We sell home computers through retailers and need a laptop computer for people who write, browse and watch films at a desk. Many of them still use discs, memory cards and a wired network.

1. Volume: 200,000 a year.
2. Screen: 15.6 inch, with all of its 344.2 x 193.6 mm picture visible.
3. Size shut, on its feet: at most 420 x 300 x 37 mm. Mass: at most 2.5 kg with battery.
4. The lid opens to at least 120 degrees on a flat desk without touching it, and stays at any angle. Less than 10 N at its front edge lifts it. Fully open, it survives 15 N at that edge.
5. Japanese keyboard with number pad: letter keys at 19 mm pitch, stroke at least 1.3 mm, finger force 0.3 to 0.9 N.
6. Touchpad of at least 90 x 50 mm that clicks when pressed.
7. Sockets for three USB-A plugs (12 x 4.5 mm), HDMI (13.9 x 4.45), RJ45 (11.7 wide), 3.5 mm audio and SD cards (up to 24.1 x 2.25), and a 7 x 3 mm lock slot. All can be used at any lid angle.
8. Camera, stereo sound and wireless network.
9. It reads 120 mm discs, on a tray that comes out at least 100 mm, and holds a 2.5 inch hard disk (100 x 69.85 x 7 mm).
10. It runs from our 20 V, 65 W adapter (plug 11 x 4.5 mm), and for three hours on battery at an average 10 W.
11. It carries away 15 W from the processor without pause in a 35 °C room.
12. Enclosure to UL 94 V-0.

Our works and regular suppliers cover machining, die casting, plastic and rubber moulding (tools with slides, but no lifters), sheet and wire forming, forging, extrusion, heat treatment, plating, painting, printing, circuit boards and final assembly. Standard electronic modules, drives, displays and fasteners can be bought.

## Design

## What sets the outline

The screen and the keyboard set the width. The keys with their number pad take 357 mm and the display panel 359.5 mm. A hinge rail and a wall on each side of the panel bring the case to 381 mm.

Height is the tighter limit. Under the keys must lie a 9.5 mm optical drive, and a shut lid of 8.8 mm goes on top. The lid also sets the hinge load: at about 0.69 kg, with its centre 129 mm from the axis, it pulls with 0.69 x 9.81 x 0.129 = 0.87 N m.

## Choices that shape the computer

| Question | Chosen | Alternative, and why it loses |
|---|---|---|
| Drive and disk | Side by side: drive under the number pad, disk under the palm rest | Stacked, they are 16.5 mm high. Only 12.6 mm is free under the keyboard, so the computer grows from 33.5 to at least 37.4 mm |
| Sockets and exhaust | Side walls; card slot in front | In the rear wall, the lid that swings down behind the base would cover them |
| Lid shell | Plastic | A metal shell would shield the antennas inside |
| Lid friction | Washers pressed by disc springs | A nut on solid washers loses its grip with the first wear |
| Key guide | Scissor | A plunger has at most 2.2 mm of guide. At a friction of 0.2 it jams when pressed more than 2.2 / (2 x 0.2) = 5.5 mm off centre; a key's edge is 8 mm off |

The battery fills the rear strip between the hinges. The mainboard takes the left side, and a small board carries the two right-hand USB sockets. The touchpad is centred within 7 mm of the space bar, left of the disk.

## A lid that stays put and clears the desk

The hinge axis is 12 mm above the desk. At 135 degrees the lid's lower edge is 1.8 mm off the desk, which is why the feet are 3.5 mm high; with 1.5 mm feet it would scrape.

In each hinge a 4 mm shaft, keyed to the base bracket, squeezes the lid bracket's eye between two bronze washers. Eight disc springs, as four nested pairs, are pressed 0.56 mm in all to 770 N. With greased faces at a friction of about 0.12 and a mean radius of 3.13 mm, the torque is 2 x 0.12 x 770 x 0.00313 = 0.58 N m. Two hinges hold 1.16 N m against 0.87. Wear of 0.1 mm costs 0.1 / 0.56 = 18%, which leaves 0.95 N m. That fails once friction drops below 0.11; the 10 N limit lets the nut be set up to 10 x 0.26 - 0.87 = 1.73 N m.

A lug on each base bracket stops the lid. A push of 15 N at 260 mm gives 1.95 N m a hinge, or 370 N on the lug at 5.3 mm radius. That shears its 9.9 mm² at 37 MPa and, acting 1.95 mm from its root, bends it at 370 x 1.95 / 7.6 = 95 MPa. The lid bracket fares worse. Its 5.3 x 1.5 mm neck bends at 1950 x 6 / (1.5 x 5.3²) = 278 MPa, before the bend's twist, the lid's weight or a push at one corner. The twist puts roughly 270 MPa of shear on the 10.5 mm wide bend. Annealed 420 yields at about 345 MPa, or 200 in shear, so the bracket needs hardening or a wider neck and bend, to be worked out before release. The lid bracket runs 214 mm up the lid as a rail, so seven screws a side share the load. The cables pass through the hinge covers near the axis, where they twist instead of bending.

## Keys in 4.8 mm

From key plate to cap top is 4.8 mm, and the shut bezel lies 0.7 mm above the caps. There are 106 keys at 19 mm letter pitch, with a stroke of 1.5 mm. Each cap rides on a scissor hooked to the plate, and a silicone dome returns it. Seven long keys have two scissors and two lighter domes, so they work from either end without a stabiliser wire.

A dome with a closed web would need it 0.3 mm thick, and our presses fill 0.5 mm. Windows therefore leave legs that buckle instead. The price is contacts open to dust.

The carbon pill in each dome bridges gold contacts on a thin board under the plate. The frame round the keys is 2.2 mm thick, so the cap skirts stay inside their windows.

## Touchpad click and palm rest

The 104 x 61 mm pad hangs on a leaf spring at its rear edge. A snap dome near the front meets a fixed dimple. Half a degree of turn at 51.8 mm gives 0.45 mm of travel, with nothing to adjust.

The palm rest is 1.8 mm plastic over the disk. A 0.5 mm steel sheet stiffens it and leaves 0.7 mm above the disk.

## Getting 15 W out of the left wall

The processor hangs under the mainboard. Two springs press a copper plate to it with an estimated 34 N; over a 28 x 12 mm thermal pad that is 100 kPa. A heat pipe leads to 46 copper fins between blower and left wall. For a 20 K rise the air needed is 15 / (1.15 x 1005 x 20) = 0.65 L/s. Through about 260 mm² of exhaust slots it moves at 2.5 m/s.

## Materials and processes at 200,000 a year

| Pieces | Material | Process, and what it asks |
|---|---|---|
| Bottom case, top case, lid back, bezel | PC-ABS V-0, mostly 1.5 to 2.2 mm | Injection moulding: even walls, draft, slides for side openings |
| Hinge covers, drive fascia | PC-ABS V-0 | Injection moulding; a slide forms the fascia's barbs |
| Keycaps, power button; light guide | PC-ABS V-0; clear V-0 polycarbonate | Injection moulding, with many cavities for the caps |
| Scissor links | Acetal | Multi-cavity moulding, 22.6 million of each a year |
| Domes | Silicone | Compression moulding onto bought pills |
| Key plate | Aluminium 5052-H32 | Stamping with lanced hooks, then paint |
| Disk carrier, palm stiffener, click bracket, speaker mesh | Galvanised steel | Stamping, one thickness each; the mesh gets 1.5 mm holes and black paint |
| Touchpad and cooler springs | Stainless 301 | Stamping; cooler springs formed and nickelled for solder |
| Lid brackets | Stainless 420 | Stamping and bending |
| Base brackets | Zinc | Die casting, which gives foot, rib, hub and lug in one |
| Hinge shaft; washers | Steel 23MnB4; phosphor bronze | Heading, thread rolling, hardening, ground flats; stamping |
| Cold plate, fins; cooler ear | Copper; brass | Stamping; zipped fins |
| Three boards | FR4 | Etching, placing, reflow |
| Bumpers | EPDM | Die cutting |

The bezel snaps onto 14 beads in the lid back. Without lifters the tool can't form the recesses behind them, so these are milled.

The main bought parts are the display, camera, antennas, touchpad module, processor, memory, wireless card, sockets, blower, heat pipe, drives, 14.4 V 40 Wh battery, speakers, disc springs, feet, magnet, inserts and screws.

## Order of assembly

1. Solder and test the boards. Build the hinges and set their torque at the nut.
2. Fit camera, antennas, hinges and display to the lid back, then snap on the bezel.
3. Put button, light guide, stiffener and speakers under the top case. Build the keyboard on its plate and stake it there, which traps the button. Add touchpad and click bracket.
4. Screw the cooler to the mainboard.
5. Screw the lid's hinges to the bottom case. Put in drive, right-hand board, disk, mainboard, blower and battery.
6. Plug in the deck's cables, close the deck, drive 14 screws from below and add the feet.

## Check against the brief

| Need | Verdict |
|---|---|
| 1 Volume | Processes suit 200,000; output to be tested in the pilot run |
| 2 Picture | Met: the bezel clears it by 0.8 mm a side |
| 3 Size, mass | Met: 381 x 271 x 33.5 mm, 2.2 kg |
| 4 Lid | Angle met: 135 degrees, 1.8 mm off the desk. Holding (1.16 against 0.87 N m) and lifting force ((1.16 + 0.87) / 0.26 = 7.8 N) are calculated, to be tested. The 15 N push isn't shown: the lid bracket's neck and bend are open |
| 5 Keyboard | Pitch and stroke met: 19 and 1.5 mm. Force not met yet: about 0.6 N expected up to the contact, 0.7 N on long keys. Beyond it the last 0.6 mm squeezes the dome's peg at about 1.5 N/mm (an estimate), which adds 0.9 N and breaks the limit: the peg must be softer or touch later |
| 6 Touchpad | Size met: 104 x 61 mm. Click to be tested |
| 7 Sockets | Met: all plugs and cards pass (USB 12.3 x 5.1, HDMI 14.1 x 4.7, RJ45 11.9, audio 3.6, SD 24.2 x 2.3 mm), the lock slot is 7 x 3 mm, and none is behind the lid |
| 8 Camera, sound, wireless | Fitted; reception to be tested |
| 9 Disc and disk | Tray travel met: 112 mm. The hard disk fits. About 14 mm of the disc's bed stays under the deck, so a disc goes in tilted; loading to be tested |
| 10 Power | Adapter met: the jack is rated 20 V, 5 A. Battery 40 / 10 = 4 h, to be tested |
| 11 Cooling | Not shown: the blower's flow through the fins and the processor's temperature are to be worked out, then tested |
| 12 V-0 | Keycaps and power button are the case's PC-ABS V-0, the light guide is a clear V-0 polycarbonate and the speaker mesh is steel; plain ABS, plain polycarbonate and fabric would miss V-0. To be tested: the caps' snap fit and wear, and that each grade holds V-0 at its piece's thinnest wall, for the case about 1 mm at the bezel's upper edge |

Other weak spots that stay open:
- Hinge friction winds up the lid as it shuts; its front edge may spring back about 3 mm when new (an estimate). It should stay put, so it needs a stiffer bracket or a catch.
- Some hidden ribs have only 0.6 degrees of draft; a moulding trial decides whether they need more.
- The key contacts are not sealed; a dust trial decides whether they need it.

design.py (build123d, millimetres) builds the pieces and their assembly, and ends with product, the parts list, where each made piece names the folder of its shop programs. Part 1 of 2:

FILE: design.py
import functools
import math

from build123d import *


# Base: x runs from the hinges to the palm rest, -y is the side with the exhaust
REAR, FRONT, HALF, CORNER = -2.5, 268.5, 190.5, 4
FLOOR = 3.5  # the height of the feet, which keep the wide-open lid off the desk
SEAM, EAR, TROUGH, DECK = 12, 18.8, 21.4, 23.5
WALL, DRAFT = 1.8, 1
FRAME_T = 2.2  # the trough's wall, which frames the keys
BILGE_W, BILGE_H = 12.5, 3.5  # the bevel under each side wall
RAMPS = 55, 60, 184, 188  # where the deck dips into the keyboard's trough and rises again
NOTCH_X, NOTCH_IN, NOTCH_OUT = 20, 147.5, 175.5
GRILLE_X, GRILLE_Y, GRILLE_L, GRILLE_W, GRILLE_T = 37, 143, 70, 20, 0.5
MESH_D, MESH_PITCH = 1.5, 2.5  # holes of the speaker mesh
SPEAKER_Y = 139
FEET = [(x, s * y) for x, y in ((12, 135), (215, 160)) for s in (1, -1)]

# Ports: middle (x, z) and size of the plug's mouth
POWER = 50, 13.5, 12.2, 5.8  # rectangular 20 V plug, 11 x 4.5
NETWORK = 75.5, 13.6, 12.8, 10  # RJ45
HDMI = 96.2, 14.6, 15, 5.6  # HDMI type A
USB = 207.8, 17.2, 13.2, 6  # USB type A, plug 12 x 4.5
AUDIO = 238, 16.5, 5, 5  # 3.5 mm plug
RIGHT_USB = 207.8, 229
VENT_X, VENT_Z, VENTS, VENT_PITCH = 140, 13.8, 21, 3.07
CARD_X, CARD_Y, CARD_Z = 259, -126, 15.6  # SD card, 24 x 2.1
LAMPS, LAMP_X, GUIDE_T = [121 + 14 * i for i in range(5)], 242, 1.1
PORT_PLAY, PORT_Y = 0.2, HALF - 0.3
LEG_D, LEG_HOLE, LEG_DEPTHS = 0.8, 1.1, (6.2, 10.2)  # the sockets' shell legs, soldered through the boards
LOCK_T = 2.6  # wall at the security slot

# Keyboard
PITCH, KEY, GAP, NARROW, FUNCTION = 19, 16, 3, 11, 14.5
KEYS_LEFT, PAD_LEFT, NUMBER_ROW = -178.5, 105.5, 86
KEY_PLAY, KEY_TOP, KEY_WALL, STROKE = 0.3, 1.1, 1.1, 1.5
SKIRT = 2.15  # it stays in its window in the deck, also when the dome has taken up the scissor's play
PLATE_Z, PLATE_T, MATRIX_T = TROUGH - FRAME_T, 0.5, 0.8
UNDER = 3.7  # from the key plate to the underside of a cap
OUTER, INNER, OUTER_W, INNER_W = 5.5, 3.6, 7.8, 6  # half lengths and widths of the scissor links
BAR, ARM, ARM_H, HUB = 1, 0.8, 1.1, 2.1
RISE = (UNDER - ARM_H) / 2
OUTER_X, INNER_X = math.sqrt(OUTER**2 - RISE**2), math.sqrt(INNER**2 - RISE**2)
HOOK_W, HOOK_L, HOOK_H = 1.6, 3.2, 1.6
CLIP_IN, CLIP_OUT, CLIP_H, BARB = HOOK_W / 2 + 0.15, INNER_W / 2 - ARM - 0.1, 2.05, 0.55  # under each cap
WIDE_HOOK = OUTER_W - 2 * ARM - 0.2  # fills the outer link's foot, and so locates the key sideways
HOOKS = [(Pos(-OUTER_X - 1.9, 0), WIDE_HOOK), (Pos(INNER_X + 2.25, 0) * Rot(0, 0, 180), HOOK_W)]  # their roots and widths
DOME_D, PEG_D, PEG_SLOT = 3.9, 1.5, 2.5
DOME_Z, DOME_LEGS = (0.6, 2.3), {"Dome": (4, 1), "Light dome": (3, 0.8)}  # count and width: in silicone of 50 Shore A they buckle at 0.6 and 0.35 N
PRELOAD, CONTACT = 0.3, 0.9  # a dome's squeeze at rest, and the stroke at which it makes contact
PILL_D, PILL_T, PILL_Z = 1.1, 0.4, PRELOAD + CONTACT
BUTTON, BUTTON_D = (41.5, 61), 8
PAD_X, PAD_Y, PAD_L, PAD_W = 224.7, -55.3, 61, 104  # touchpad

# Lid: x runs from the hinge axis to the top edge, z from the screen's side to the back
AXIS_X, AXIS_Z, OPEN, WIDEST = 7.5, 12, 97.5, 135
LID_LOW, LID_WAIST, LID_TOP, FACE, BACK, LID_WALL = 5, 9, 260, 12.7, 21.5, 1.5
JOINT, LID_FLOOR = FACE + LID_WALL, BACK - WALL
BEVEL_W, BEVEL_H = 4.5, 2  # along the bezel's top edge: the finger's grip on the shut lid
SCREEN_X, SCREEN_H, SCREEN_W = 135.8, 193.6, 344.2
CAMERA_X, CAMERA_LAMP, MICROPHONE = 244.5, 9.5, 26
BUMPER_L, BUMPER_W, BUMPER_T, BUMPER_H = 11, 3, 1.5, AXIS_Z + FACE - DECK
BUMPERS = [(253, y, 90) for y in (-174, 0, 174)] + [(190, y, 0) for y in (-184.5, 184.5)] + [(30, 146, 90)]
COVER_IN, COVER_OUT, COVER_R, COVER_X, COVER_WALL = NOTCH_IN + 0.5, NOTCH_OUT - 0.5, 7.7, 12.5, 1.2

# Hinges: the nut presses four opposed pairs of disc springs by 0.56 in all to 770 N, and two greased faces then hold 0.58 N m a hinge.
SHAFT_D, SHAFT_FLATS, SHAFT_L, SHAFT_HEAD, JOURNAL, WASHER_D, WASHER_T = 4, 3.2, 20.5, 8, 12.5, 8.4, 1.2
DISC_D, DISC_T, DISCS, DISH = 10, 0.6, 8, 0.11  # dished 0.25 when free
LEAF_T, LEAF_R, LEAF_Z, FOOT_T, FOOT_Z, HUB_R, HUB_L = 1.5, 2.25, 17.8, 2, 9, 6.2, 5  # lid and base brackets
FOOT_Y = COVER_IN - WASHER_T
EYE_R, SHOULDERS, LUG_R, LUG_ANGLE = 4, (-20, 142), 4.35, 58  # the eye's shoulders stand so many degrees from the lid's x
RAIL_Y, RAIL_END = 183.6, 214
LEAF_SCREWS = [(16, 158), (23.5, 170)] + [(x, RAIL_Y) for x in (21.5, 50, 100, 155, RAIL_END - 4)]
COVER_SCREW = 12.3, 179.5
FOOT_SCREWS = [(16.5, 130), (16.5, 138.5), (49, 135), (44, 166)]
PANEL_SCREWS, PANEL_EAR_Z = [(x, s * y) for x, y in ((24, 130), (243, 160)) for s in (1, -1)], LEAF_Z - LEAF_T + 0.5
SNAPS = [(x, s * (HALF - LID_WALL), s * 90) for x in (70, 135, 225) for s in (1, -1)]
SNAPS += [(LID_TOP - LID_WALL, y, 0) for y in (-130, -50, 50, 130)]
SNAPS += [(LID_WAIST + LID_WALL, y, 180) for y in (-110, -35, 35, 110)]
GROOVE_Z, CATCH_Z, CATCH = 15.8, 17.2, 0.5  # each hook of the bezel has a groove for a bead of the lid back
BEAD_L, RECESS_X, RECESS_D, RECESS_H = 8, -3.1, 6, 1.6  # the recess behind a bead is milled, for want of lifters in the mould

# Inside the base
BOARD_Z, BOARD_T = 13.2, 1
BOARD_TOP = BOARD_Z + BOARD_T
TOWER_Z, TOWER_FLOOR = 16, 1.2
CASE_SCREWS = [(x, s * y) for x, y in ((10, 120), (27, 168), (54, 40), (253, 182)) for s in (1, -1)]
CASE_SCREWS += [(191, -165), (191, 2), (191, 182), (256, 2), (193, 113), (256, 113)]
MAIN_SCREWS = [(64, -166), (63.5, -41), (64, 38), (180, 38), (222, -178), (240, -12), (168, -55)]
PORT_SCREWS = [(216, 165), (201, 124)]
BLOWER_SCREWS, BLOWER_EAR = [(101, -112), (179, -140)], 0.5
BATTERY_SCREWS, BATTERY_EAR_Z, BATTERY_EAR = [(35, 116), (35, -116)], 10, 2
DISK_X, DISK_Y, DISK_Z, CARRIER_T = 222.5, 58, 13.5, 0.5
STIFFENER_X, STIFFENER_L, STIFFENER_W, STIFFENER_T = 226.5, 75, 104, 0.5  # under the palm rest, over the disk
DISK_HOLES = [(DISK_X + s * 30.86, DISK_Y - 50 + y) for s in (1, -1) for y in (14, 90.6)]  # SFF-8201
CARRIER_SCREWS = [(DISK_X + s * 20, DISK_Y + t * 54) for s in (1, -1) for t in (1, -1)]
DRIVE_X, DRIVE_Y, DRIVE_Z, DRIVE_W, DRIVE_H, TRAY_OUT = 121, 60, 7.9, 128, 9.5, 112  # slim optical drive
DRIVE_SCREW, FASCIA_Y = (100, 55), HALF - 2.2
PAD_SCREWS, LEAF_SPRING_T = [(191, PAD_Y + y) for y in (-42, 42)], 0.3
CLICK, CLICK_D, CLICK_H, CLICK_TURN = (249, PAD_Y), 10, 0.5, 0.5
CLICK_SCREWS, CLICK_T, DIMPLE_D, DIMPLE_H = [(191, PAD_Y), (260.5, PAD_Y)], 0.8, 2, 0.8  # the bracket under the touchpad
CLICK_Z = PLATE_Z - CLICK_H - DIMPLE_H
POSTS = [(118, -97), (118, -8), (72, 54), (130, 52), (180, 53)]  # under the keyboard
CPU_X, CPU_Y, CPU_T, PASTE_T, COLD_L, COLD_T, PIPE_T, PIPE_Y = 88, -50, 1.3, 0.1, 38, 1.5, 2.5, -178
COLD_Z = BOARD_Z - CPU_T - PASTE_T - COLD_T
CLIP_X, CLIP_REACH, CLIP_W, CLIP_T, STANDOFF_H = 10, 27, 6, 0.4, 2.6  # the cooler's springs and their nuts
JOGGLE_Y, JOGGLE, JOGGLE_R, JOGGLE_FREE = 6.2, 15, 1.6, 6.5
COOLER_SCREWS, EAR_SCREW = [(CPU_X + s * CLIP_X, CPU_Y + t * CLIP_REACH) for s in (1, -1) for t in (1, -1)], (181, PIPE_Y)
FINS, FIN_T, FIN_PITCH, FIN_L, FIN_H = 46, 0.2, 1.4, 16.5, 7
BLOWER_Y, BLOWER_Z, BLOWER_W, BLOWER_H = -138, 9.9, 66, 7.5
MEMORY, WIRELESS = (128, -52), (75, 15)  # their sockets
CARD_LEVEL, MEMORY_W, MEMORY_T = BOARD_Z - STANDOFF_H, 67.6, 1  # DDR3 SO-DIMM, JEDEC MO-268
EAR_T = CARD_LEVEL - COLD_Z
WIRELESS_SCREW = WIRELESS[0] + 30, WIRELESS[1]
MAGNET, ANTENNA = (222.5, -183.5), (251, 90)  # in the lid
# Cable connectors on the boards: x, y and the way their mouths face
PLUGS = {"display": (66, -133, 180), "battery": (65, -106, 180), "left speaker": (65, -12, 180), "right speaker": (65, 12, 180),
         "keyboard": (144, 15, 0), "matrix": (168, 15, 180), "fan": (181, -118, 180), "touchpad": (202, -55, 0),
         "disk": (215, -12, 90), "drive": (140, 38, 90), "ports": (177, 20, 0), "port board": (203, 142, 180)}
PORT_CABLE_WAY = [("ports", 185.5, 2), ("ports", 186.5, 0), ("ports", 187.5, -2.5), ("ports", 218, -2.5),  # in line with which connector, x, height over BOARD_Z
                  ("port board", 218, -2.5), ("port board", 193, -2.5), ("port board", 193, 2)]

UP = (Align.CENTER, Align.CENTER, Align.MIN)
DOWN = (Align.CENTER, Align.CENTER, Align.MAX)

# Key caps: length along the scissor, width, and how far its two scissors stand from the middle (0: one scissor).
# A long key has a light dome and a contact under each scissor, so it works at either end without a wire stabiliser
CAPS = {"Letter key": (KEY, KEY, 0), "Narrow key": (KEY, NARROW, 0), "Function key": (FUNCTION, NARROW, 0),
        "Tab key": (KEY, 20.5, 0), "Caps key": (KEY, 25.25, 0), "Shift key": (KEY, 30.25, 8.5),
        "Long key": (KEY, KEY + PITCH, 10), "Space bar": (KEY, KEY + 2 * PITCH, 19), "Enter key": (20.75, KEY + PITCH, 10)}
ENTER_STEP = PITCH / 4


def layout():
    """The Japanese layout with a number pad: (cap, x, y, turn) for each key."""
    keys, letter, narrow = [], ["Letter key"], ["Narrow key"]

    def row(line, y, caps, turn=180):
        for cap in caps:
            width = CAPS[cap][0 if turn == 90 else 1]
            keys.append((cap, NUMBER_ROW + line * PITCH, y + width / 2, turn))
            y += width + GAP
        return y

    right = row(0, KEYS_LEFT, narrow + 14 * letter)
    row(1, KEYS_LEFT, ["Tab key"] + 12 * letter)
    row(1.5, row(2, KEYS_LEFT, ["Caps key"] + 12 * letter), ["Enter key"], 90)
    row(3, KEYS_LEFT, ["Long key"] + 11 * letter + ["Shift key"])
    row(4, KEYS_LEFT, narrow + 4 * letter + ["Space bar"] + letter + 4 * narrow)
    low = (NARROW + KEY) / 2 + GAP
    row(3 + low / PITCH, right - 2 * PITCH, narrow, 90)
    row(3 + (low + NARROW + GAP) / PITCH, right - 3 * PITCH, 3 * narrow, 90)
    y, spare = KEYS_LEFT, (right - KEYS_LEFT - 15 * (FUNCTION + GAP)) / 4
    for count in (1, 4, 4, 4, 2):
        y = row(-low / PITCH, y, count * ["Function key"], 90) + spare
    row(-low / PITCH, PAD_LEFT, 4 * narrow, 90)
    for line, caps in enumerate((4 * letter, 3 * letter, 3 * letter, 3 * letter, ["Long key"] + letter)):
        row(line, PAD_LEFT, caps)
    for line in (1.5, 3.5):
        row(line, PAD_LEFT + 3 * PITCH, ["Long key"], 90)
    return keys


def scissor_places(cap):
    return [Pos(0, y) for y in sorted({CAPS[cap][2], -CAPS[cap][2]})]


KEYS = layout()
KEY_PLACES = [Pos(x, y) * Rot(0, 0, turn) for _, x, y, turn in KEYS]
SCISSORS = [(k, place * spot) for k, place in enumerate(KEY_PLACES) for spot in scissor_places(KEYS[k][0])]
DOMES = [(place.position.X, place.position.Y) for _, place in SCISSORS] + [BUTTON]
DOME_KINDS = ["Light dome" if CAPS[KEYS[k][0]][2] else "Dome" for k, _ in SCISSORS] + ["Dome"]
PEGS = [(NUMBER_ROW + line * PITCH, y) for line in (-0.5, 3.5) for y in (-160, -55, 50, 150)]


def outline(*corners):
    """A face through corners (u, v) or (u, v, radius)."""
    with BuildSketch() as sketch:
        Polygon(*[c[:2] for c in corners], align=None)
        for u, v, radius in (c for c in corners if len(c) == 3):
            fillet(sketch.vertices().sort_by_distance((u, v, 0))[0], radius)
    return sketch.face()


def across(face, y0, y1):
    """A side profile (x, z) drawn out from y0 to y1."""
    return Solid.extrude(Plane.XZ.offset(-y0) * face, (0, y1 - y0, 0))


def block(x0, x1, y0, y1, z0, z1, draft=0):
    """A box of these sizes at z0 that narrows toward z1."""
    length, width, lean = abs(x1 - x0), abs(y1 - y0), abs(z1 - z0) * math.tan(math.radians(draft))
    if not draft:
        return Solid.make_box(length, width, abs(z1 - z0), Plane((min(x0, x1), min(y0, y1), min(z0, z1))))
    ends = [Wire.make_rect(length - 2 * less, width - 2 * less, Plane(((x0 + x1) / 2, (y0 + y1) / 2, z))) for z, less in ((z0, 0), (z1, lean))]
    return Solid.make_loft(ends, ruled=True)


def pin(x, y, z0, z1, d, draft=0):
    """A round pin of diameter d at z0 that narrows toward z1."""
    plane, h = Plane((x, y, z0), z_dir=(0, 0, z1 - z0)), abs(z1 - z0)
    return Solid.make_cone(d / 2, d / 2 - h * math.tan(math.radians(draft)), h, plane) if draft else Solid.make_cylinder(d / 2, h, plane)


def both(points):
    return [(x, s * y) for s in (1, -1) for x, y in points]


def handed(part, side):
    return part if side > 0 else part.mirror(Plane.XZ)


# ---------------------------------------------------------------- base shells

def facets(inset):
    """What the slanted facet takes off each rear corner."""
    plane = Plane((NOTCH_X - 1, HALF - inset, EAR), z_dir=(-0.055, 1, -0.067))
    cut = Solid.make_box(120, 120, 10, Plane(plane.from_local_coords((-60, -60, 0)), plane.x_dir, plane.z_dir))
    return [cut, cut.mirror(Plane.XZ)]


@functools.cache
def hull(inset):
    """The tub's outer body, or the body that lies so far inside it."""
    def side(lift):
        low = FLOOR + lift
        face = outline((REAR - 0.3, 30), (REAR - 0.3, low, 6), (165, low, 200), (246, low + 4, 30), (263, low + 8.5, 6),
                       (FRONT + 2, DECK - 0.5), (FRONT + 2, 30))
        return Face(face.outer_wire().offset_2d(-inset)) if inset else face

    with BuildPart() as body:
        edge, lift = HALF + 1, BILGE_H * (1 + 1 / BILGE_W)
        stations = (-edge, lift), (BILGE_W - HALF, 0), (HALF - BILGE_W, 0), (edge, lift)
        loft([Plane.XZ.offset(-y) * side(up) for y, up in stations], ruled=True)
        with BuildSketch(Plane.XY.offset(DECK)):
            with Locations(((FRONT + REAR - 0.25) / 2, 0)):
                RectangleRounded(FRONT - REAR + 0.25 - 2 * inset, 2 * (HALF - inset), CORNER - inset)
        extrude(amount=-DECK, taper=DRAFT, mode=Mode.INTERSECT)
        add([pin(x, y, FLOOR + inset, FLOOR + 7, 14 - inset, -25) for x, y in FEET[2:]])  # pedestals of the front feet
        add(facets(inset), mode=Mode.SUBTRACT)
    return body.part


@functools.cache
def deck(inset, reach=HALF + 5):
    """All that lies under the deck's upper face, or so far under that face."""
    top, low, lean = DECK - inset, TROUGH - inset * FRAME_T / WALL, inset / 4
    run = [(RAMPS[0] - lean, top), (RAMPS[1] - lean, low), (RAMPS[2] + lean, low), (RAMPS[3] + lean, top),
           (FRONT + 50, top), (FRONT + 50, 0), (REAR + inset, 0)]
    middle = outline((REAR + inset, top, DECK - SEAM - inset), *run)
    ears = outline((REAR + inset, EAR - inset, 6 - inset), (NOTCH_X + inset - 0.3, EAR - inset), (NOTCH_X + inset + 0.2, top), *run)
    with BuildPart() as body:
        edge = NOTCH_IN + 1
        add([across(middle, -edge, edge), across(ears, edge, reach), across(ears, -reach, -edge)])
    return body.part


def crown(reach=HALF + 5):
    """All that lies above the seam between the two cases."""
    return block(REAR - 40, FRONT + 40, -reach, reach, SEAM, 60) - deck(WALL, reach + 1)


def notches(grow=0):
    return [block(-20, NOTCH_X + grow - 0.1, s * (NOTCH_IN + 0.1), s * (NOTCH_OUT + grow - 0.1), DECK + 1, FLOOR - 2, -0.7) for s in (1, -1)]


def mouth(port, grow=0):
    """The outline (x, z) of a socket about its middle."""
    w, h = port[2] / 2 + grow, port[3] / 2 + grow
    if port is HDMI:
        return outline((-w, h), (-w, -h + 1.9), (-w + 2, -h), (w - 2, -h), (w, -h + 1.9), (w, h))
    if port is AUDIO:
        return Face(Wire.make_circle(w))
    return outline((-w, h, 0.5), (-w, -h, 0.5), (w, -h, 0.5), (w, h, 0.5))


def left_openings():
    slot = outline((-1, 3.2, 0.6), (-1, -3.2, 0.6), (1, -3.2, 0.6), (1, 3.2, 0.6))
    faces = [Pos(port[:2]) * mouth(port, PORT_PLAY) for port in (POWER, HDMI, USB, AUDIO)]
    faces += [Pos(VENT_X + (i - VENTS // 2) * VENT_PITCH, VENT_Z) * slot for i in range(VENTS)]
    countersink = Solid.make_cone(4.6, 2.6, 2, Plane((AUDIO[0], -HALF - 1, AUDIO[1]), z_dir=(0, 1, 0)))
    return [countersink] + [across(face, -HALF - 1, -HALF + WALL + 0.6) for face in faces]


def right_openings():
    lock = block(36.5, 43.5, HALF - LOCK_T - 0.6, HALF + 1, 13, 16)  # security slot 7 x 3
    return [lock] + [across(Pos(x, USB[1]) * mouth(USB, PORT_PLAY), HALF - WALL - 0.6, HALF + 1) for x in RIGHT_USB]


def card_opening():
    """A funnel that narrows to the reader's mouth."""
    ends = (CARD_X, 24.8, 2.6), (FRONT + 1, 25.4, 2.9)
    return Solid.make_loft([Wire.make_rect(h, w, Plane((x, CARD_Y, CARD_Z), (0, 0, 1), (1, 0, 0))) for x, w, h in ends], ruled=True)


def drive_profile(grow, top):
    """The end of the optical drive: its front fifth is a thin wing."""
    x0, x1, wing = DRIVE_X - DRIVE_W / 2 - grow, DRIVE_X + DRIVE_W / 2 + grow, TRAY_Z - 0.6 - grow
    return outline((x0, DRIVE_Z - grow), (x1 - 27, DRIVE_Z - grow), (x1 - 23, wing), (x1, wing), (x1 + grow, top), (x0 - grow, top))


def rim_notches():
    """For the network jack, the optical drive, the lid's cables, the top case's ears and the status lamps."""
    x, z, w, h = NETWORK
    return [block(x - w / 2 - PORT_PLAY, x + w / 2 + PORT_PLAY, -HALF - 1, -HALF + 3, z - h / 2 - 0.1, DECK, -DRAFT),
            across(drive_profile(0.25, DECK), HALF - 8, HALF + 1),
            *[block(AXIS_X - 2.5, AXIS_X + 2.5, s * (NOTCH_OUT - 1), s * (NOTCH_OUT + 3), AXIS_Z - 2.5, DECK, -DRAFT) for s in (1, -1)],
            *[block(NOTCH_X, NOTCH_X + 3, s * (NOTCH_IN + 1), s * (NOTCH_OUT + 3), EAR - WALL, DECK) for s in (1, -1)],
            *[block(FRONT - 4, FRONT + 1, y - 1.6, y + 1.6, DECK - WALL - 1.2, DECK) for y in LAMPS]]


def screw_wells():
    return [pin(x, y, FLOOR - 2, TOWER_Z - TOWER_FLOOR, 5.7, DRAFT) for x, y in CASE_SCREWS]


# Bosses of the bottom case: places, height and thread of the insert
BOSSES = [(MAIN_SCREWS + PORT_SCREWS + BLOWER_SCREWS + [DRIVE_SCREW], BOARD_Z, 2), (BATTERY_SCREWS, BATTERY_EAR_Z, 2),
          (CARRIER_SCREWS, DISK_Z - CARRIER_T, 2), (both(FOOT_SCREWS), FOOT_Z, 2.5)]

def make_bottom_case():
    with BuildPart() as inside:
        add([pin(x, y, TOWER_Z, 0, 7.6, -DRAFT) for x, y in CASE_SCREWS])
        add([pin(x, y, z, 0, d + 3.4, -DRAFT) - pin(x, y, z, 0, d + 1) for places, z, d in BOSSES for x, y in places])
        add([pin(x, y, PLATE_Z - PLATE_T - MATRIX_T, 0, 4.4, -DRAFT) for x, y in POSTS])
        add(block(33, 47, HALF - LOCK_T, HALF + 2, 18.5, 0, -0.6))  # behind the security slot
        add(block(CARD_X + 0.4, FRONT + 1, CARD_Y - 13.7, CARD_Y + 13.7, CARD_Z + 2.4, 0, -0.6))  # round the card's funnel
        add([block(x - 0.5, x + 0.5, DRIVE_Y + 2, HALF - 10, DRIVE_Z, 0, -DRAFT) for x in (62, 108, 154)])  # runners of the optical drive
        add([block(DRIVE_X + s * (DRIVE_W / 2 + 0.3), DRIVE_X + s * (DRIVE_W / 2 + 1.25), 125, 160, 14, 0, -0.6) for s in (1, -1)])
        add(hull(WALL / 2), mode=Mode.INTERSECT)
    with BuildPart() as case:
        add(hull(0))
        add(hull(WALL).cut(*notches(WALL)), mode=Mode.SUBTRACT)
        add([crown(), *notches()], mode=Mode.SUBTRACT)
        add(inside.part)
        add(screw_wells(), mode=Mode.SUBTRACT)
        with BuildSketch(Plane.XY.offset(TOWER_Z)):  # slots toward the middle take up unequal shrinkage
            with Locations([Pos(x, y) * Rot(0, 0, math.degrees(math.atan2(y, x - FRONT / 2))) for x, y in CASE_SCREWS]):
                SlotOverall(3.4, 2.5)
        extrude(amount=-TOWER_FLOOR - 0.1, mode=Mode.SUBTRACT)
        add([pin(x, y, FOOT_Z, FOOT_Z - 4.3, 3.5) for x, y in both(FOOT_SCREWS)], mode=Mode.SUBTRACT)
        add([pin(x, y, PLATE_Z, FLOOR + WALL, 2.6, DRAFT) for x, y in POSTS], mode=Mode.SUBTRACT)
        add([*left_openings(), *right_openings(), card_opening(), *rim_notches()], mode=Mode.SUBTRACT)
        with BuildSketch():  # air inlet
            with Locations((VENT_X, BLOWER_Y)), GridLocations(3.5, 24, 13, 2):
                SlotOverall(21, 1.8, rotation=90)
        extrude(amount=FLOOR + WALL + 0.2, mode=Mode.SUBTRACT)
    return case.part


def cap_outline(cap, grow=0):
    length, width, _ = CAPS[cap]
    x, y, r = length / 2 + grow, width / 2 + grow, max(1.2 + grow, 0.3)
    if cap == "Enter key":
        step, inner = -x - ENTER_STEP, GAP / 2 - grow
        return outline((x, y, r), (step, y, r), (step, inner, r), (-x, inner, 0.5), (-x, -y, r), (x, -y, r))
    return outline((x, y, r), (-x, y, r), (-x, -y, r), (x, -y, r))


def make_top_case(staked=True):
    windows = {cap: cap_outline(cap, KEY_PLAY) for cap in CAPS}
    under = DECK - WALL
    with BuildPart() as case:
        with BuildSketch(Plane.XY.offset(SEAM)):
            with Locations(((FRONT + REAR - 0.25) / 2, 0)):
                RectangleRounded(FRONT - REAR + 0.25, 2 * HALF, CORNER)
        extrude(amount=DECK)
        add(deck(0), mode=Mode.INTERSECT)
        rim = [e for e in case.edges() if e.bounding_box().min.Z > TROUGH - 0.01 and e.bounding_box().min.X > NOTCH_X - 0.01
               and (abs(e.center().Y) > HALF - 2 or e.center().X > FRONT - 1) and e.bounding_box().size.Z < DECK - TROUGH + 0.01]
        chamfer(rim, 0.6)
        add([deck(WALL), *notches(), *facets(0)], mode=Mode.SUBTRACT)
        lip = HALF - WALL - 0.2  # lips that locate it in the bottom case
        add([block(x, x + 12, s * lip, s * (lip - 1), under - 1.5, under) for x in (24, 243) for s in (1, -1)])
        add([block(FRONT - WALL - 1.8, FRONT - WALL - 0.8, y - 10, y + 10, under - 1, under) for y in (-165, -55, 60)])
        bosses = [(CASE_SCREWS, TOWER_Z), (PAD_SCREWS, PLATE_Z), (CLICK_SCREWS, CLICK_Z)]
        add([pin(x, y, z, under + 0.5, 5.2, -DRAFT) for places, z in bosses for x, y in places])
        add([pin(x, y, z, max(z + 3.4, under), 3) for places, z in bosses for x, y in places], mode=Mode.SUBTRACT)
        stop = PAD_X + PAD_L / 2 + 1  # stops of the touchpad's spring
        add([block(stop, stop + 1, PAD_Y + y - 4, PAD_Y + y + 4, PLATE_Z, under) for y in (-40, 40)])
        foot = PLATE_Z - PLATE_T
        add([pin(x, y, PLATE_Z, foot - (0.5 if staked else 1.5), PEG_D) for x, y in PEGS])
        if staked:
            add([pin(x, y, foot, foot - 0.5, 2.6) for x, y in PEGS])
        with BuildSketch(Plane.XY.offset(PLATE_Z)):
            add([place * windows[key[0]] for key, place in zip(KEYS, KEY_PLACES)])
            with Locations((PAD_X, PAD_Y)):
                RectangleRounded(PAD_L + 0.6, PAD_W + 0.6, 1)
            with Locations(BUTTON):
                Circle(BUTTON_D / 2 + 0.25)
            with Locations(both([(GRILLE_X, SPEAKER_Y)])), GridLocations(0, 5, 1, 7):
                SlotOverall(12, 2.5)
        extrude(amount=DECK, mode=Mode.SUBTRACT)
        with BuildSketch(Plane.XY.offset(DECK)), Locations(both([(GRILLE_X, GRILLE_Y)])):
            RectangleRounded(GRILLE_W + 0.4, GRILLE_L + 0.4, 1.2)
        extrude(amount=-GRILLE_T, mode=Mode.SUBTRACT)
    return case.part


def make_palm_stiffener():
    with BuildPart() as plate:
        with BuildSketch():
            RectangleRounded(STIFFENER_L, STIFFENER_W, 3)
        extrude(amount=STIFFENER_T)
    return plate.part


def make_speaker_mesh():
    with BuildPart() as mesh:
        with BuildSketch():
            RectangleRounded(GRILLE_W, GRILLE_L, 1)
            with GridLocations(MESH_PITCH, MESH_PITCH, 7, 27):
                Circle(MESH_D / 2, mode=Mode.SUBTRACT)
        extrude(amount=GRILLE_T)
    return mesh.part


def make_light_guide():
    """Over each lamp stands a leg, and a 45 degree face turns its light toward the front edge"""
    top, low, rear = DECK - WALL, DECK - WALL - GUIDE_T, LAMP_X - 0.6
    with BuildPart() as guide:
        add([across(outline((rear, low), (FRONT - 0.1, low), (FRONT - 0.1, top), (rear + GUIDE_T, top)), y - 1.5, y + 1.5) for y in LAMPS])
        add([block(rear, LAMP_X + 0.6, y - 1.5, y + 1.5, low, BOARD_TOP + 1.2, 0.6) for y in LAMPS])
        add(block(LAMP_X + 3, LAMP_X + 6, LAMPS[0] - 1.5, LAMPS[-1] + 1.5, low, top))
    return guide.part


# ---------------------------------------------------------------- keyboard and touchpad

SKIRT_GAP = block(OUTER_X, KEY, -4.1, 4.1, 0, UNDER)  # in the rear skirt, for the slide that forms the ledges


def skirt_gaps(cap):
    """The front skirt is relieved where it comes down on the wide hook"""
    side = WIDE_HOOK / 2 + 0.3
    return [SKIRT_GAP, block(-KEY, -OUTER_X, -side, side, 0, 2.1 if CAPS[cap][0] >= KEY else 2.6)]


def make_key(cap):
    """The scissor's upper bars close on the clips as the key rises, which ends the rise. The rear clips slide over the outer bar;
    the front barb snaps under the inner bar when the key is pressed flat and the bars stand widest"""
    rear, front = Pos(OUTER_X - BAR / 2, UNDER), Pos(BAR / 2 - INNER_X, UNDER)
    with BuildPart() as clips:
        ledge = rear * outline((-1.3, 0), (-0.4, -CLIP_H), (1, -CLIP_H), (1, -ARM_H), (0, -ARM_H), (0, 0))
        post = front * outline((0, 0), (0, -CLIP_H), (1.1, -CLIP_H), (1.15, 0))
        add([across(face, s * CLIP_IN, s * CLIP_OUT) for face in (ledge, post) for s in (1, -1)])
        add(across(front * outline((0.9, -ARM_H), (-BARB, -ARM_H), (-BARB, -ARM_H - 0.25), (0, -CLIP_H), (0.9, -CLIP_H)), -CLIP_IN, CLIP_IN))
    with BuildPart() as key:
        with BuildSketch(Plane.XY.offset(UNDER - SKIRT)):
            add(cap_outline(cap))
        extrude(amount=SKIRT + KEY_TOP, taper=2)
        fillet(key.edges().group_by(Axis.Z)[-1], 0.3)
        with BuildSketch(Plane.XY.offset(UNDER - SKIRT)):
            add(cap_outline(cap, -KEY_WALL))
        extrude(amount=SKIRT, taper=2, mode=Mode.SUBTRACT)
        with Locations(scissor_places(cap)):
            add(skirt_gaps(cap), mode=Mode.SUBTRACT)
            add(clips.part)
    return key.part


def scissor_link(half, width):
    """A ring of two arms and two round bars"""
    with BuildPart() as link:
        with BuildSketch(Plane.XZ):
            SlotCenterToCenter(2 * half, ARM_H)
            Circle(HUB / 2)
        extrude(amount=width / 2, both=True)
        Box(3 * half, width - 2 * ARM, 2 * HUB, mode=Mode.SUBTRACT)
        with Locations((half, 0), (-half, 0)):
            Cylinder(BAR / 2, width - ARM, rotation=(90, 0, 0))
    return link.part


def make_outer_link():
    with BuildPart() as link:
        add(scissor_link(OUTER, OUTER_W))
        Cylinder(0.5, OUTER_W, rotation=(90, 0, 0), mode=Mode.SUBTRACT)
    return link.part


def make_inner_link():
    with BuildPart() as link:
        add(scissor_link(INNER, INNER_W))
        side, tip, r = INNER_W / 2, INNER_W / 2 + 0.55, 0.45
        with Locations((0, side), (0, -side)):
            Cylinder(r, 2 * (tip - side), rotation=(90, 0, 0))
        with BuildSketch(Plane.YZ):  # bevels under the pins spread the outer link as they go in
            add([outline((s * side, -r - 0.05), (s * (tip + 0.1), 0.1), (s * (tip + 0.1), -r - 0.05)) for s in (1, -1)])
        extrude(amount=r, both=True, mode=Mode.SUBTRACT)
    return link.part


def make_dome(kind):
    """Drawn free, and moulded onto the carbon pill that ends the peg inside
    A closed web would have to be 0.3 thick, and the mould fills 0.5: windows leave legs that buckle instead"""
    r, top, peg, (low, high), (count, width) = DOME_D / 2, UNDER + PLATE_T + PRELOAD, PILL_Z + PILL_T, DOME_Z, DOME_LEGS[kind]
    with BuildPart() as dome:
        with BuildSketch(Plane.XZ):
            add(outline((r - 0.5, 0), (r, 0), (r, low), (1, high), (1, top), (0, top), (0, peg), (PILL_D / 2, peg), (PILL_D / 2, high - 0.3), (r - 0.5, low - 0.15)))
        revolve(axis=Axis.Z)
        with BuildSketch(Plane.XY.offset(low)):
            Circle(DOME_D)
            with PolarLocations(DOME_D, count):
                Rectangle(2 * DOME_D, width, mode=Mode.SUBTRACT)
            Circle(PILL_D / 2, mode=Mode.SUBTRACT)
        extrude(amount=high - low, mode=Mode.SUBTRACT)
    return dome.part


def make_carbon_pill():
    return pin(0, 0, PILL_Z, PILL_Z + PILL_T, PILL_D)


def keyboard_outline(half):
    x, y = BUTTON
    return [(60, -half, 2), (183, -half, 2), (183, half, 2), (60, half, 2), (60, y + 8, 1), (x - 8, y + 8, 2), (x - 8, y - 8, 2), (60, y - 8, 1)]


def hook_places():
    return [(place * root, width) for _, place in SCISSORS for root, width in HOOKS]


def key_plate_blank():
    """The outer pegs stand in slots, for shrinkage and warmth"""
    with BuildSketch() as blank:
        add(outline(*keyboard_outline(181)))
        with Locations(DOMES):
            Circle(DOME_D / 2 + 0.05, mode=Mode.SUBTRACT)
        with Locations([(x, y) for x, y in PEGS if abs(y) < 100]):
            Circle(PEG_D / 2 + 0.1, mode=Mode.SUBTRACT)
        with Locations([(x, y) for x, y in PEGS if abs(y) > 100]):
            SlotOverall(PEG_SLOT, PEG_D + 0.2, rotation=90, mode=Mode.SUBTRACT)
    return blank.face()


def make_key_plate():
    """Two lanced hooks hold each scissor's feet"""
    t, h, k = PLATE_T, HOOK_H, PLATE_T / 2 * math.tan(math.pi / 8)
    tip = HOOK_L - h * (math.sqrt(2) - 1)
    hook = outline((0, -t), (k, -t), (h + k, h - t), (tip, h - t), (tip, h), (h - k, h), (0, 0))
    with BuildSketch() as blank:
        add(key_plate_blank())
        add([place * Pos(HOOK_L / 2, 0) * Face.make_rect(HOOK_L, width) for place, width in hook_places()], mode=Mode.SUBTRACT)
    hooks = [place * across(hook, -width / 2, width / 2) for place, width in hook_places()]
    return Solid.extrude(blank.face(), (0, 0, -t)).fuse(*hooks, glue=True)


def circuit_board(corners, holes, thickness):
    with BuildPart() as board:
        with BuildSketch():
            add(outline(*corners))
            for places, d in holes:
                with Locations(places):
                    Circle(d / 2, mode=Mode.SUBTRACT)
        extrude(amount=thickness)
    return board.part


def make_key_matrix():
    return circuit_board(keyboard_outline(175.7), [(PEGS, 3.6)], MATRIX_T)


def make_power_button():
    low = DECK - WALL - PLATE_Z
    with BuildPart() as button:
        with BuildSketch(Plane.XZ):
            r = BUTTON_D / 2
            add(outline((0, UNDER), (r - 1.2, UNDER), (r - 1.2, STROKE), (r + 1.2, STROKE), (r + 1.2, low), (r, low), (r, UNDER + KEY_TOP, 0.4), (0, UNDER + KEY_TOP)))
        revolve(axis=Axis.Z)
    return button.part


def make_touchpad_spring():
    """Two leaves, each with its screw, a frame under the pad and two stop tabs"""
    rear, front, rail = PAD_X - PAD_L / 2, PAD_X + PAD_L / 2, PAD_SCREWS[0][0]
    with BuildPart() as spring:
        with BuildSketch() as spring_plan:
            with Locations(((rail - 3 + front) / 2, PAD_Y)):
                RectangleRounded(front - rail + 3, PAD_W - 4, 2)
            with Locations([(front, PAD_Y + y) for y in (-40, 40)]):
                RectangleRounded(6, 8, 1)
            with Locations((rear - 4, PAD_Y)):
                RectangleRounded(20, 70, 1, mode=Mode.SUBTRACT)
            fillet(spring_plan.vertices().group_by(Axis.X)[0].sort_by_distance((rail, PAD_Y, 0))[:2], 1)
            with Locations((PAD_X - 1, PAD_Y)):
                RectangleRounded(30, 80, 3, mode=Mode.SUBTRACT)
            with Locations(CLICK):
                Circle(CLICK_D / 2 + 0.2, mode=Mode.SUBTRACT)
            with Locations(PAD_SCREWS):
                Circle(1.2, mode=Mode.SUBTRACT)
        extrude(amount=LEAF_SPRING_T)
    return spring.part


def click_strip():
    (rear, y), (front, _) = CLICK_SCREWS
    with BuildSketch() as strip:
        with Locations(((rear + front) / 2, y)):
            RectangleRounded(front - rear + 6, 16, 2)
        with Locations(CLICK_SCREWS):
            Circle(1.2, mode=Mode.SUBTRACT)
    return strip.face()


def make_click_bracket():
    """A bridge under the touchpad, screwed to the top case; the snap dome bears on its dimple"""
    dimple = pin(*CLICK, CLICK_T, CLICK_T + DIMPLE_H, DIMPLE_D + 2 * DIMPLE_H, 45)
    with BuildPart() as bracket:
        extrude(click_strip(), CLICK_T, (0, 0, 1))
        add(dimple)
        add(Pos(0, 0, -CLICK_T) * dimple, mode=Mode.SUBTRACT)
    return bracket.part


# ---------------------------------------------------------------- lid

def lid_plan(inset=0):
    half = [(LID_WAIST, COVER_IN - 10, 5), (LID_LOW, COVER_IN - 3, 5), (LID_LOW, HALF, 5), (LID_TOP, HALF, 5)]
    plan = outline(*half, *[(x, -y, r) for x, y, r in reversed(half)])
    return Face(plan.outer_wire().offset_2d(-inset)) if inset else plan


def behind(inset, reach=HALF + 5):
    """All that lies behind the bezel's face (inset 0) or its inner face, which bend back along the upper and lower edges."""
    bend = [(17.5, JOINT), (11.5, 14.7), (LID_LOW - 1, 17.8)] if inset else [(18, FACE), (11, 13.3), (LID_LOW - 1, 16.2)]
    bevel = [(LID_TOP, JOINT + BEVEL_H - 0.5), (LID_TOP - BEVEL_W - 0.5, JOINT)] if inset else [(LID_TOP, FACE + BEVEL_H), (LID_TOP - BEVEL_W, FACE)]
    return across(outline((LID_TOP + 40, bevel[0][1]), *bevel, *bend, (-40, bend[-1][1]), (-40, 60), (LID_TOP + 40, 60)), -reach, reach)


@functools.cache
def lid_body(inset):
    with BuildPart() as body:
        deep = BACK - FACE - inset * WALL / LID_WALL
        loft([Pos(0, 0, FACE + z) * lid_plan(inset + z * math.tan(math.radians(DRAFT))) for z in (0, deep)], ruled=True)
        fillet(body.edges().group_by(Axis.Z)[-1], 3.5 - inset)
    return body.part


def cover_gaps(z):
    return [block(0, COVER_X + 0.2, s * (COVER_IN - 0.2), s * (COVER_OUT + 0.2), 0, z) for s in (1, -1)]


def snap_places():
    return [Pos(x, y) * Rot(0, 0, turn) for x, y, turn in SNAPS]


def make_lid_back(milled=True):
    floor = LID_FLOOR
    bosses = [(both(LEAF_SCREWS + [COVER_SCREW]), LEAF_Z), (PANEL_SCREWS, PANEL_EAR_Z)]
    with BuildPart() as lid:
        add(lid_body(0))
        add(behind(LID_WALL), mode=Mode.INTERSECT)
        add([lid_body(LID_WALL), *cover_gaps(floor - 0.2)], mode=Mode.SUBTRACT)
        add([pin(x, y, z, floor + 0.2, 5.2, -DRAFT) for places, z in bosses for x, y in places])
        ribs = [(COVER_SCREW[0], RAIL_END - 4, RAIL_Y - 0.5, RAIL_Y + 0.5), (21.8, 22.8, 154, RAIL_Y)]  # tie the bosses under the brackets
        ribs += [(14, 36, y - 0.5, y + 0.5) for _, y in LEAF_SCREWS[:2]]
        add([block(x0, x1, s * y0, s * y1, LEAF_Z, floor + 0.2, -DRAFT) for x0, x1, y0, y1 in ribs for s in (1, -1)])
        add([pin(x, y, z, floor + 0.8, 3) for places, z in bosses for x, y in places], mode=Mode.SUBTRACT)
        with Locations(snap_places()):  # beads for the bezel's hooks, each with a gap in the rib before it
            add(block(-7, -4, -BEAD_L, BEAD_L, CATCH_Z, floor), mode=Mode.SUBTRACT)
            add(across(outline((0.1, GROOVE_Z), (0.1, floor + 0.2), (-0.2 - CATCH, floor + 0.2), (-0.2 - CATCH, CATCH_Z - 0.4)), -BEAD_L / 2, BEAD_L / 2))
        if milled:
            with BuildSketch(Plane.XY.offset(CATCH_Z)):
                with Locations([place * Pos(RECESS_X, 0) for place in snap_places()]):
                    SlotCenterToCenter(BEAD_L, RECESS_D, rotation=90)
            extrude(amount=RECESS_H, mode=Mode.SUBTRACT)
    return lid.part

def make_bezel():
    with BuildPart() as bezel:
        with BuildSketch(Plane.XY.offset(FACE)):
            add(lid_plan())
        extrude(amount=BACK - FACE)
        chamfer(bezel.edges().group_by(Axis.Z)[0], 0.5)
        add(behind(0), mode=Mode.INTERSECT)
        add([block(11.5, 18, y - 1.7, y + 1.7, FACE, FACE + 1) for y in (-178, -56, 56, 178)])  # pads on the lower band
        add([behind(LID_WALL), *cover_gaps(BACK)], mode=Mode.SUBTRACT)
        with Locations(snap_places()):
            groove = [(-0.2, GROOVE_Z), (-0.25 - CATCH, GROOVE_Z), (-0.25 - CATCH, CATCH_Z + 0.05), (-0.2, CATCH_Z + 0.05)]
            add(across(outline((-0.15, JOINT - 0.1), *groove, (-0.2, CATCH_Z + 0.4), (-0.8, CATCH_Z + 1.4), (-1.7, CATCH_Z + 1.4), (-1.8, JOINT - 0.1)), -3.5, 3.5))
        with BuildSketch(Plane.XY.offset(FACE)):
            with Locations((SCREEN_X, 0)):
                Rectangle(SCREEN_H + 1.6, SCREEN_W + 1.6)
            for y, d in ((0, 7), (CAMERA_LAMP, 3), (MICROPHONE, 1.2), (-MICROPHONE, 1.2)):
                with Locations((CAMERA_X, y)):
                    Circle(d / 2)
        extrude(amount=LID_WALL, mode=Mode.SUBTRACT)
        with BuildSketch(Plane.XY.offset(FACE)):
            with Locations([Pos(x, y) * Rot(0, 0, turn) for x, y, turn in BUMPERS]):
                SlotOverall(BUMPER_L + 0.4, BUMPER_W + 0.4)
        extrude(amount=BUMPER_T - BUMPER_H, mode=Mode.SUBTRACT)
    return bezel.part


def make_bumper():
    with BuildPart() as bumper:
        with BuildSketch():
            SlotOverall(BUMPER_L, BUMPER_W)
        extrude(amount=BUMPER_T)
    return bumper.part

def cover_body(inset, hollow):
    """Round about the hinge axis, with two flats that run into the lid; its hollow opens into the lid."""
    def profile(inset):
        r, front, rear = COVER_R - inset, (COVER_X - inset, FACE), (3.5 + inset, 17.5 - inset)
        top, sill = LID_FLOOR - 0.3 + (3 - inset if hollow else -inset), JOINT + inset - COVER_WALL
        mouth = [(front[0], sill), (COVER_X + 5 - inset, sill), (COVER_X + 5 - inset, top)] if hollow else [(front[0], top)]
        touch = [Vector(r, 0).rotate(Axis.Z, math.degrees(math.atan2(z, x) + s * math.acos(r / math.hypot(x, z)))) for s, (x, z) in ((-1, front), (1, rear))]
        with BuildSketch() as sketch:
            with BuildLine():
                Polyline(touch[0], front, *mouth, (LID_LOW + inset, top), rear, touch[1])
                ThreePointArc(touch[1], (0, -r), touch[0])
            make_face()
        return sketch.face()

    return loft([Plane.XZ.offset(-y) * profile(inset + lean) for y, lean in ((COVER_IN, 0), (COVER_OUT - inset, 0.3))], ruled=True)


def make_hinge_cover(side):
    """A cup that slides over the friction pack and onto the lid bracket's arm; a fork at its outer end is screwed to the lid back."""
    hollow, body = cover_body(COVER_WALL, True), cover_body(0, False)
    with BuildPart() as cover:
        add(body)
        add(hollow, mode=Mode.SUBTRACT)
        (x, y), root = COVER_SCREW, COVER_OUT - COVER_WALL
        with BuildSketch(Plane.XY.offset(LEAF_Z)):
            add(outline((x - 2.9, root), (x + 2.9, root), (x + 2.8, y + 2.5), (x - 2.8, y + 2.5)))
            with Locations((x, y + 3)):
                SlotCenterToCenter(6, 2.4, rotation=90, mode=Mode.SUBTRACT)
        extrude(amount=-LEAF_T)
        add(across(Face(Wire.make_circle(2.5)), COVER_OUT - 3, COVER_OUT), mode=Mode.SUBTRACT)  # cable way
        add(across(Rot(0, 0, 66) * outline((0, -1.1), (25, -1.1), (25, 1.1), (0, 1.1)), COVER_OUT - 3, COVER_OUT), mode=Mode.SUBTRACT)  # the cables are laid in here
    return handed(cover.part, side)


# ---------------------------------------------------------------- hinges

def polar(radius, angle):
    return radius * math.cos(math.radians(angle)), radius * math.sin(math.radians(angle))


def sector(inner, outer, start, end):
    with BuildSketch() as sketch:
        Circle(outer)
        Circle(inner, mode=Mode.SUBTRACT)
        Polygon((0, 0), *[polar(2 * outer, angle) for angle in (start, (start + end) / 2, end)], align=None, mode=Mode.INTERSECT)
    return sketch.face()


def keyed_hole(play=0.06):
    with BuildSketch() as hole:
        Circle(SHAFT_D / 2 + play)
        Rectangle(SHAFT_FLATS + 2 * play, 2 * SHAFT_D, mode=Mode.INTERSECT)
    return hole.face()


# The lid bracket's bend: its axis (y, z), its ends, and the gusset that runs on from so many degrees round it
BEND_Y, BEND_Z = COVER_IN + LEAF_T + LEAF_R, LEAF_Z - LEAF_T - LEAF_R
BEND_FROM, NECK_TO, BEND_TO, GUSSET = 5.7, 11, 16.2, 20
LEAF_FLANGE = [(BEND_FROM, BEND_Y), (BEND_FROM, 160, 1), (15.5, 166, 2), (15.5, 188.4, 2), (40, 188.4), (54, 186.9), (RAIL_END, 186.9, 2), (RAIL_END, 180.3, 2),
               (27.5, 180.3, 1), (27.5, 154, 1), (BEND_TO, 154, 1), (BEND_TO, BEND_Y)]


def lid_arm():
    with BuildSketch() as arm:
        Polygon((0, 0), polar(HUB_R, SHOULDERS[0]), (NECK_TO, FACE), (NECK_TO, BEND_Z), (BEND_FROM, BEND_Z), polar(HUB_R, SHOULDERS[1]), align=None)
        Circle(EYE_R)
        Circle(SHAFT_D / 2 + 0.05, mode=Mode.SUBTRACT)
    return arm.face()


def make_lid_bracket(side):
    """An arm with the friction eye, and a flange that runs on as a rail beside the display"""
    with BuildPart() as bracket:
        add(across(lid_arm(), COVER_IN, COVER_IN + LEAF_T))
        for x, start in ((NECK_TO, 0), (BEND_TO, GUSSET)):
            with BuildSketch(Plane.YZ.offset(BEND_FROM)), Locations((BEND_Y, BEND_Z)):
                add(sector(LEAF_R, LEAF_R + LEAF_T, 90, 180 - start))
            extrude(amount=x - BEND_FROM)
        with BuildSketch(Plane.XY.offset(LEAF_Z - LEAF_T)):
            add(outline(*LEAF_FLANGE))
            with Locations(LEAF_SCREWS):
                Circle(1.2, mode=Mode.SUBTRACT)
        extrude(amount=LEAF_T)
    return handed(bracket.part, side)


FOOT_REAR, FOOT_FRONT = AXIS_X + 5, 53.5


def make_base_bracket(side):
    """A flange, a rib and a hub for the shaft; the lid bracket's shoulder meets the hub's lug when the lid is wide open"""
    axis, stop = Pos(AXIS_X, AXIS_Z), SHOULDERS[1] + WIDEST
    with BuildPart() as bracket:
        with BuildSketch(Plane.XY.offset(FOOT_Z)):
            add(outline((FOOT_REAR, FOOT_Y), (FOOT_REAR, 126, 3), (FOOT_FRONT, 126, 8), (FOOT_FRONT, 150, 8), (48.5, 170, 4), (40, 170, 4), (30, FOOT_Y, 5)))
            with Locations(FOOT_SCREWS):
                Circle(1.5, mode=Mode.SUBTRACT)
        extrude(amount=FOOT_T)
        loft([Plane.YZ.offset(x) * Pos(FOOT_Y - 1.6, FOOT_Z + 1) * outline((-1.5, 0), (1.5, 0), (1.5 - h / 30, h), (h / 30 - 1.5, h))
              for x, h in ((AXIS_X + 3, 7), (FOOT_FRONT - 4, 1.8))], ruled=True)
        fillet(bracket.edges().sort_by_distance((30, FOOT_Y - 3, FOOT_Z + FOOT_T))[0], 0.5)
        add(across(axis * Face(Wire.make_circle(HUB_R)), FOOT_Y - HUB_L, FOOT_Y))
        add(across(axis * sector(LUG_R, HUB_R, stop, stop + LUG_ANGLE), FOOT_Y, COVER_IN + LEAF_T))
        add(across(axis * keyed_hole(), FOOT_Y - HUB_L, FOOT_Y), mode=Mode.SUBTRACT)
    return handed(bracket.part, side)


def make_hinge_shaft():
    with BuildPart() as shaft:
        Cylinder(SHAFT_HEAD / 2, 1.5, align=DOWN)
        fillet(shaft.edges().group_by(Axis.Z)[0], 0.4)
        with BuildSketch():
            add(keyed_hole(0))
        extrude(amount=SHAFT_L)
    return shaft.part


def make_friction_washer():
    with BuildPart() as washer:
        with BuildSketch():
            Circle(WASHER_D / 2)
            add(keyed_hole(), mode=Mode.SUBTRACT)
        extrude(amount=WASHER_T)
    return washer.part


# ---------------------------------------------------------------- boards, cooler, drives

SUNK = POWER, NETWORK, HDMI


def shell_legs(port):
    """Across and in from the mouth."""
    return [(s * (port[2] / 2 + (1.6 if port in SUNK else 0.6)), depth) for s in (1, -1) for depth in LEG_DEPTHS]


def leg_holes(port, x, side):
    return [(x + u, side * (PORT_Y - depth)) for u, depth in shell_legs(port)]


BAYS = [(x + s * (w / 2 + 0.2), y, 0.5) for x, _, w, _ in SUNK for s, y in ((-1, -186), (-1, -176), (1, -176), (1, -186))]
MAIN_OUTLINE = [(38, -186, 1), *BAYS, (106.7, -186, 1), (106.7, -103, 1), (174, -103, 1), (174, -186, 1), (245, -186, 1),
                (245, CARD_Y - 17, 1), (257, CARD_Y - 17, 1), (257, CARD_Y + 17, 1), (245, CARD_Y + 17, 1), (245, -5, 1),
                (185, -5, 1), (185, 45, 1), (59, 45, 1), (59, -152, 1), (38, -152, 1)]
SOLDER_NUTS = COOLER_SCREWS + [EAR_SCREW, WIRELESS_SCREW]
MAIN_HOLES = [(MAIN_SCREWS + BLOWER_SCREWS + SOLDER_NUTS, 2.4), (POSTS[:2], 10), (CASE_SCREWS[8:9], 13),
              ([hole for port in (*SUNK, USB) for hole in leg_holes(port, port[0], -1)], LEG_HOLE)]
PORT_OUTLINE = [(196, 118, 1), (246, 118, 1), (246, 186, 1), (196, 186, 1)]


def make_mainboard():
    return circuit_board(MAIN_OUTLINE, MAIN_HOLES, BOARD_T)


def make_port_board():
    return circuit_board(PORT_OUTLINE, [(PORT_SCREWS, 2.4), ([hole for x in RIGHT_USB for hole in leg_holes(USB, x, 1)], LEG_HOLE)], BOARD_T)


def make_cold_plate():
    with BuildPart() as plate:  # a pad for the processor and a wing for each spring
        with BuildSketch() as cross:
            Rectangle(13, COLD_L)
            Rectangle(2 * CLIP_X + CLIP_W, 10)
            fillet(cross.vertices(), 0.8)
        extrude(amount=COLD_T)
    return plate.part


def cooler_strip():
    with BuildSketch() as strip:
        SlotCenterToCenter(2 * CLIP_REACH, CLIP_W, rotation=90)
        with Locations((0, CLIP_REACH), (0, -CLIP_REACH)):
            Circle(1.2, mode=Mode.SUBTRACT)
    return strip.face()


def make_cooler_spring():
    """Soldered to the cold plate, and drawn as fitted. Free, its ends stand 2.2 off their nuts; the four then press with 34 N"""
    half = [(JOGGLE_Y, 0), (JOGGLE_Y + EAR_T / math.tan(math.radians(JOGGLE)), EAR_T), (CLIP_REACH + CLIP_W, EAR_T)]
    with BuildPart() as spring:
        with BuildSketch(Plane.YZ):
            with BuildLine():
                FilletPolyline(*[(y, z + CLIP_T / 2) for y, z in [(-y, z) for y, z in reversed(half)] + half], radius=JOGGLE_R + CLIP_T / 2)
                offset(amount=CLIP_T / 2)
            make_face()
        extrude(amount=CLIP_W, both=True)
        extrude(cooler_strip(), 2, both=True, mode=Mode.INTERSECT)
    return spring.part


def make_cooler_ear():
    """Soldered on the heat pipe's end, it holds the fins to the mainboard"""
    with BuildPart() as ear:
        with BuildSketch():
            with Locations((-2.5, 0)):
                RectangleRounded(12, 8, 1)
            Circle(1.2, mode=Mode.SUBTRACT)
        extrude(amount=EAR_T)
    return ear.part


def make_fin_stack():
    with BuildPart() as stack:
        Box(FIN_L, FIN_H, (FINS - 1) * FIN_PITCH + FIN_T, align=Align.MIN)
        with Locations([(0, FIN_T, i * FIN_PITCH + FIN_T) for i in range(FINS - 1)]):
            Box(FIN_L, FIN_H - 2 * FIN_T, FIN_PITCH - FIN_T, align=Align.MIN, mode=Mode.SUBTRACT)
    return stack.part


def make_disk_carrier():
    with BuildPart() as carrier:
        with BuildSketch():
            with Locations((DISK_X, DISK_Y)):
                RectangleRounded(69, 94, 3)
                RectangleRounded(48, 116, 3)
                RectangleRounded(48, 76, 4, mode=Mode.SUBTRACT)
            with Locations(DISK_HOLES):
                Circle(1.7, mode=Mode.SUBTRACT)
            with Locations(CARRIER_SCREWS):
                Circle(1.3, mode=Mode.SUBTRACT)
        extrude(amount=CARRIER_T)
    return carrier.part


FASCIA_HOOK = 58
BUTTON_X, TRAY_Z = DRIVE_X + 20, DRIVE_Z + 5


def make_drive_fascia():
    with BuildPart() as fascia:
        add(across(drive_profile(0, PLATE_Z - 0.3), FASCIA_Y, HALF - 0.2))
        for s in (1, -1):
            hook = outline(*[(DRIVE_X + s * (FASCIA_HOOK + u), FASCIA_Y - v) for u, v in ((0, 0), (0, 7), (0.5, 7), (0.5, 7.5), (-0.2, 9), (-1, 9), (-1, 0))])
            add(Solid.extrude(Pos(0, 0, TRAY_Z + 0.6) * hook, (0, 0, 2.4)))
        add(block(BUTTON_X - 6.2, BUTTON_X + 6.2, FASCIA_Y, HALF, TRAY_Z + 0.3, TRAY_Z + 3.3), mode=Mode.SUBTRACT)
        add(across(Pos(BUTTON_X + 12, TRAY_Z + 1.8) * Face(Wire.make_circle(0.65)), FASCIA_Y, HALF), mode=Mode.SUBTRACT)  # emergency release
    return fascia.part
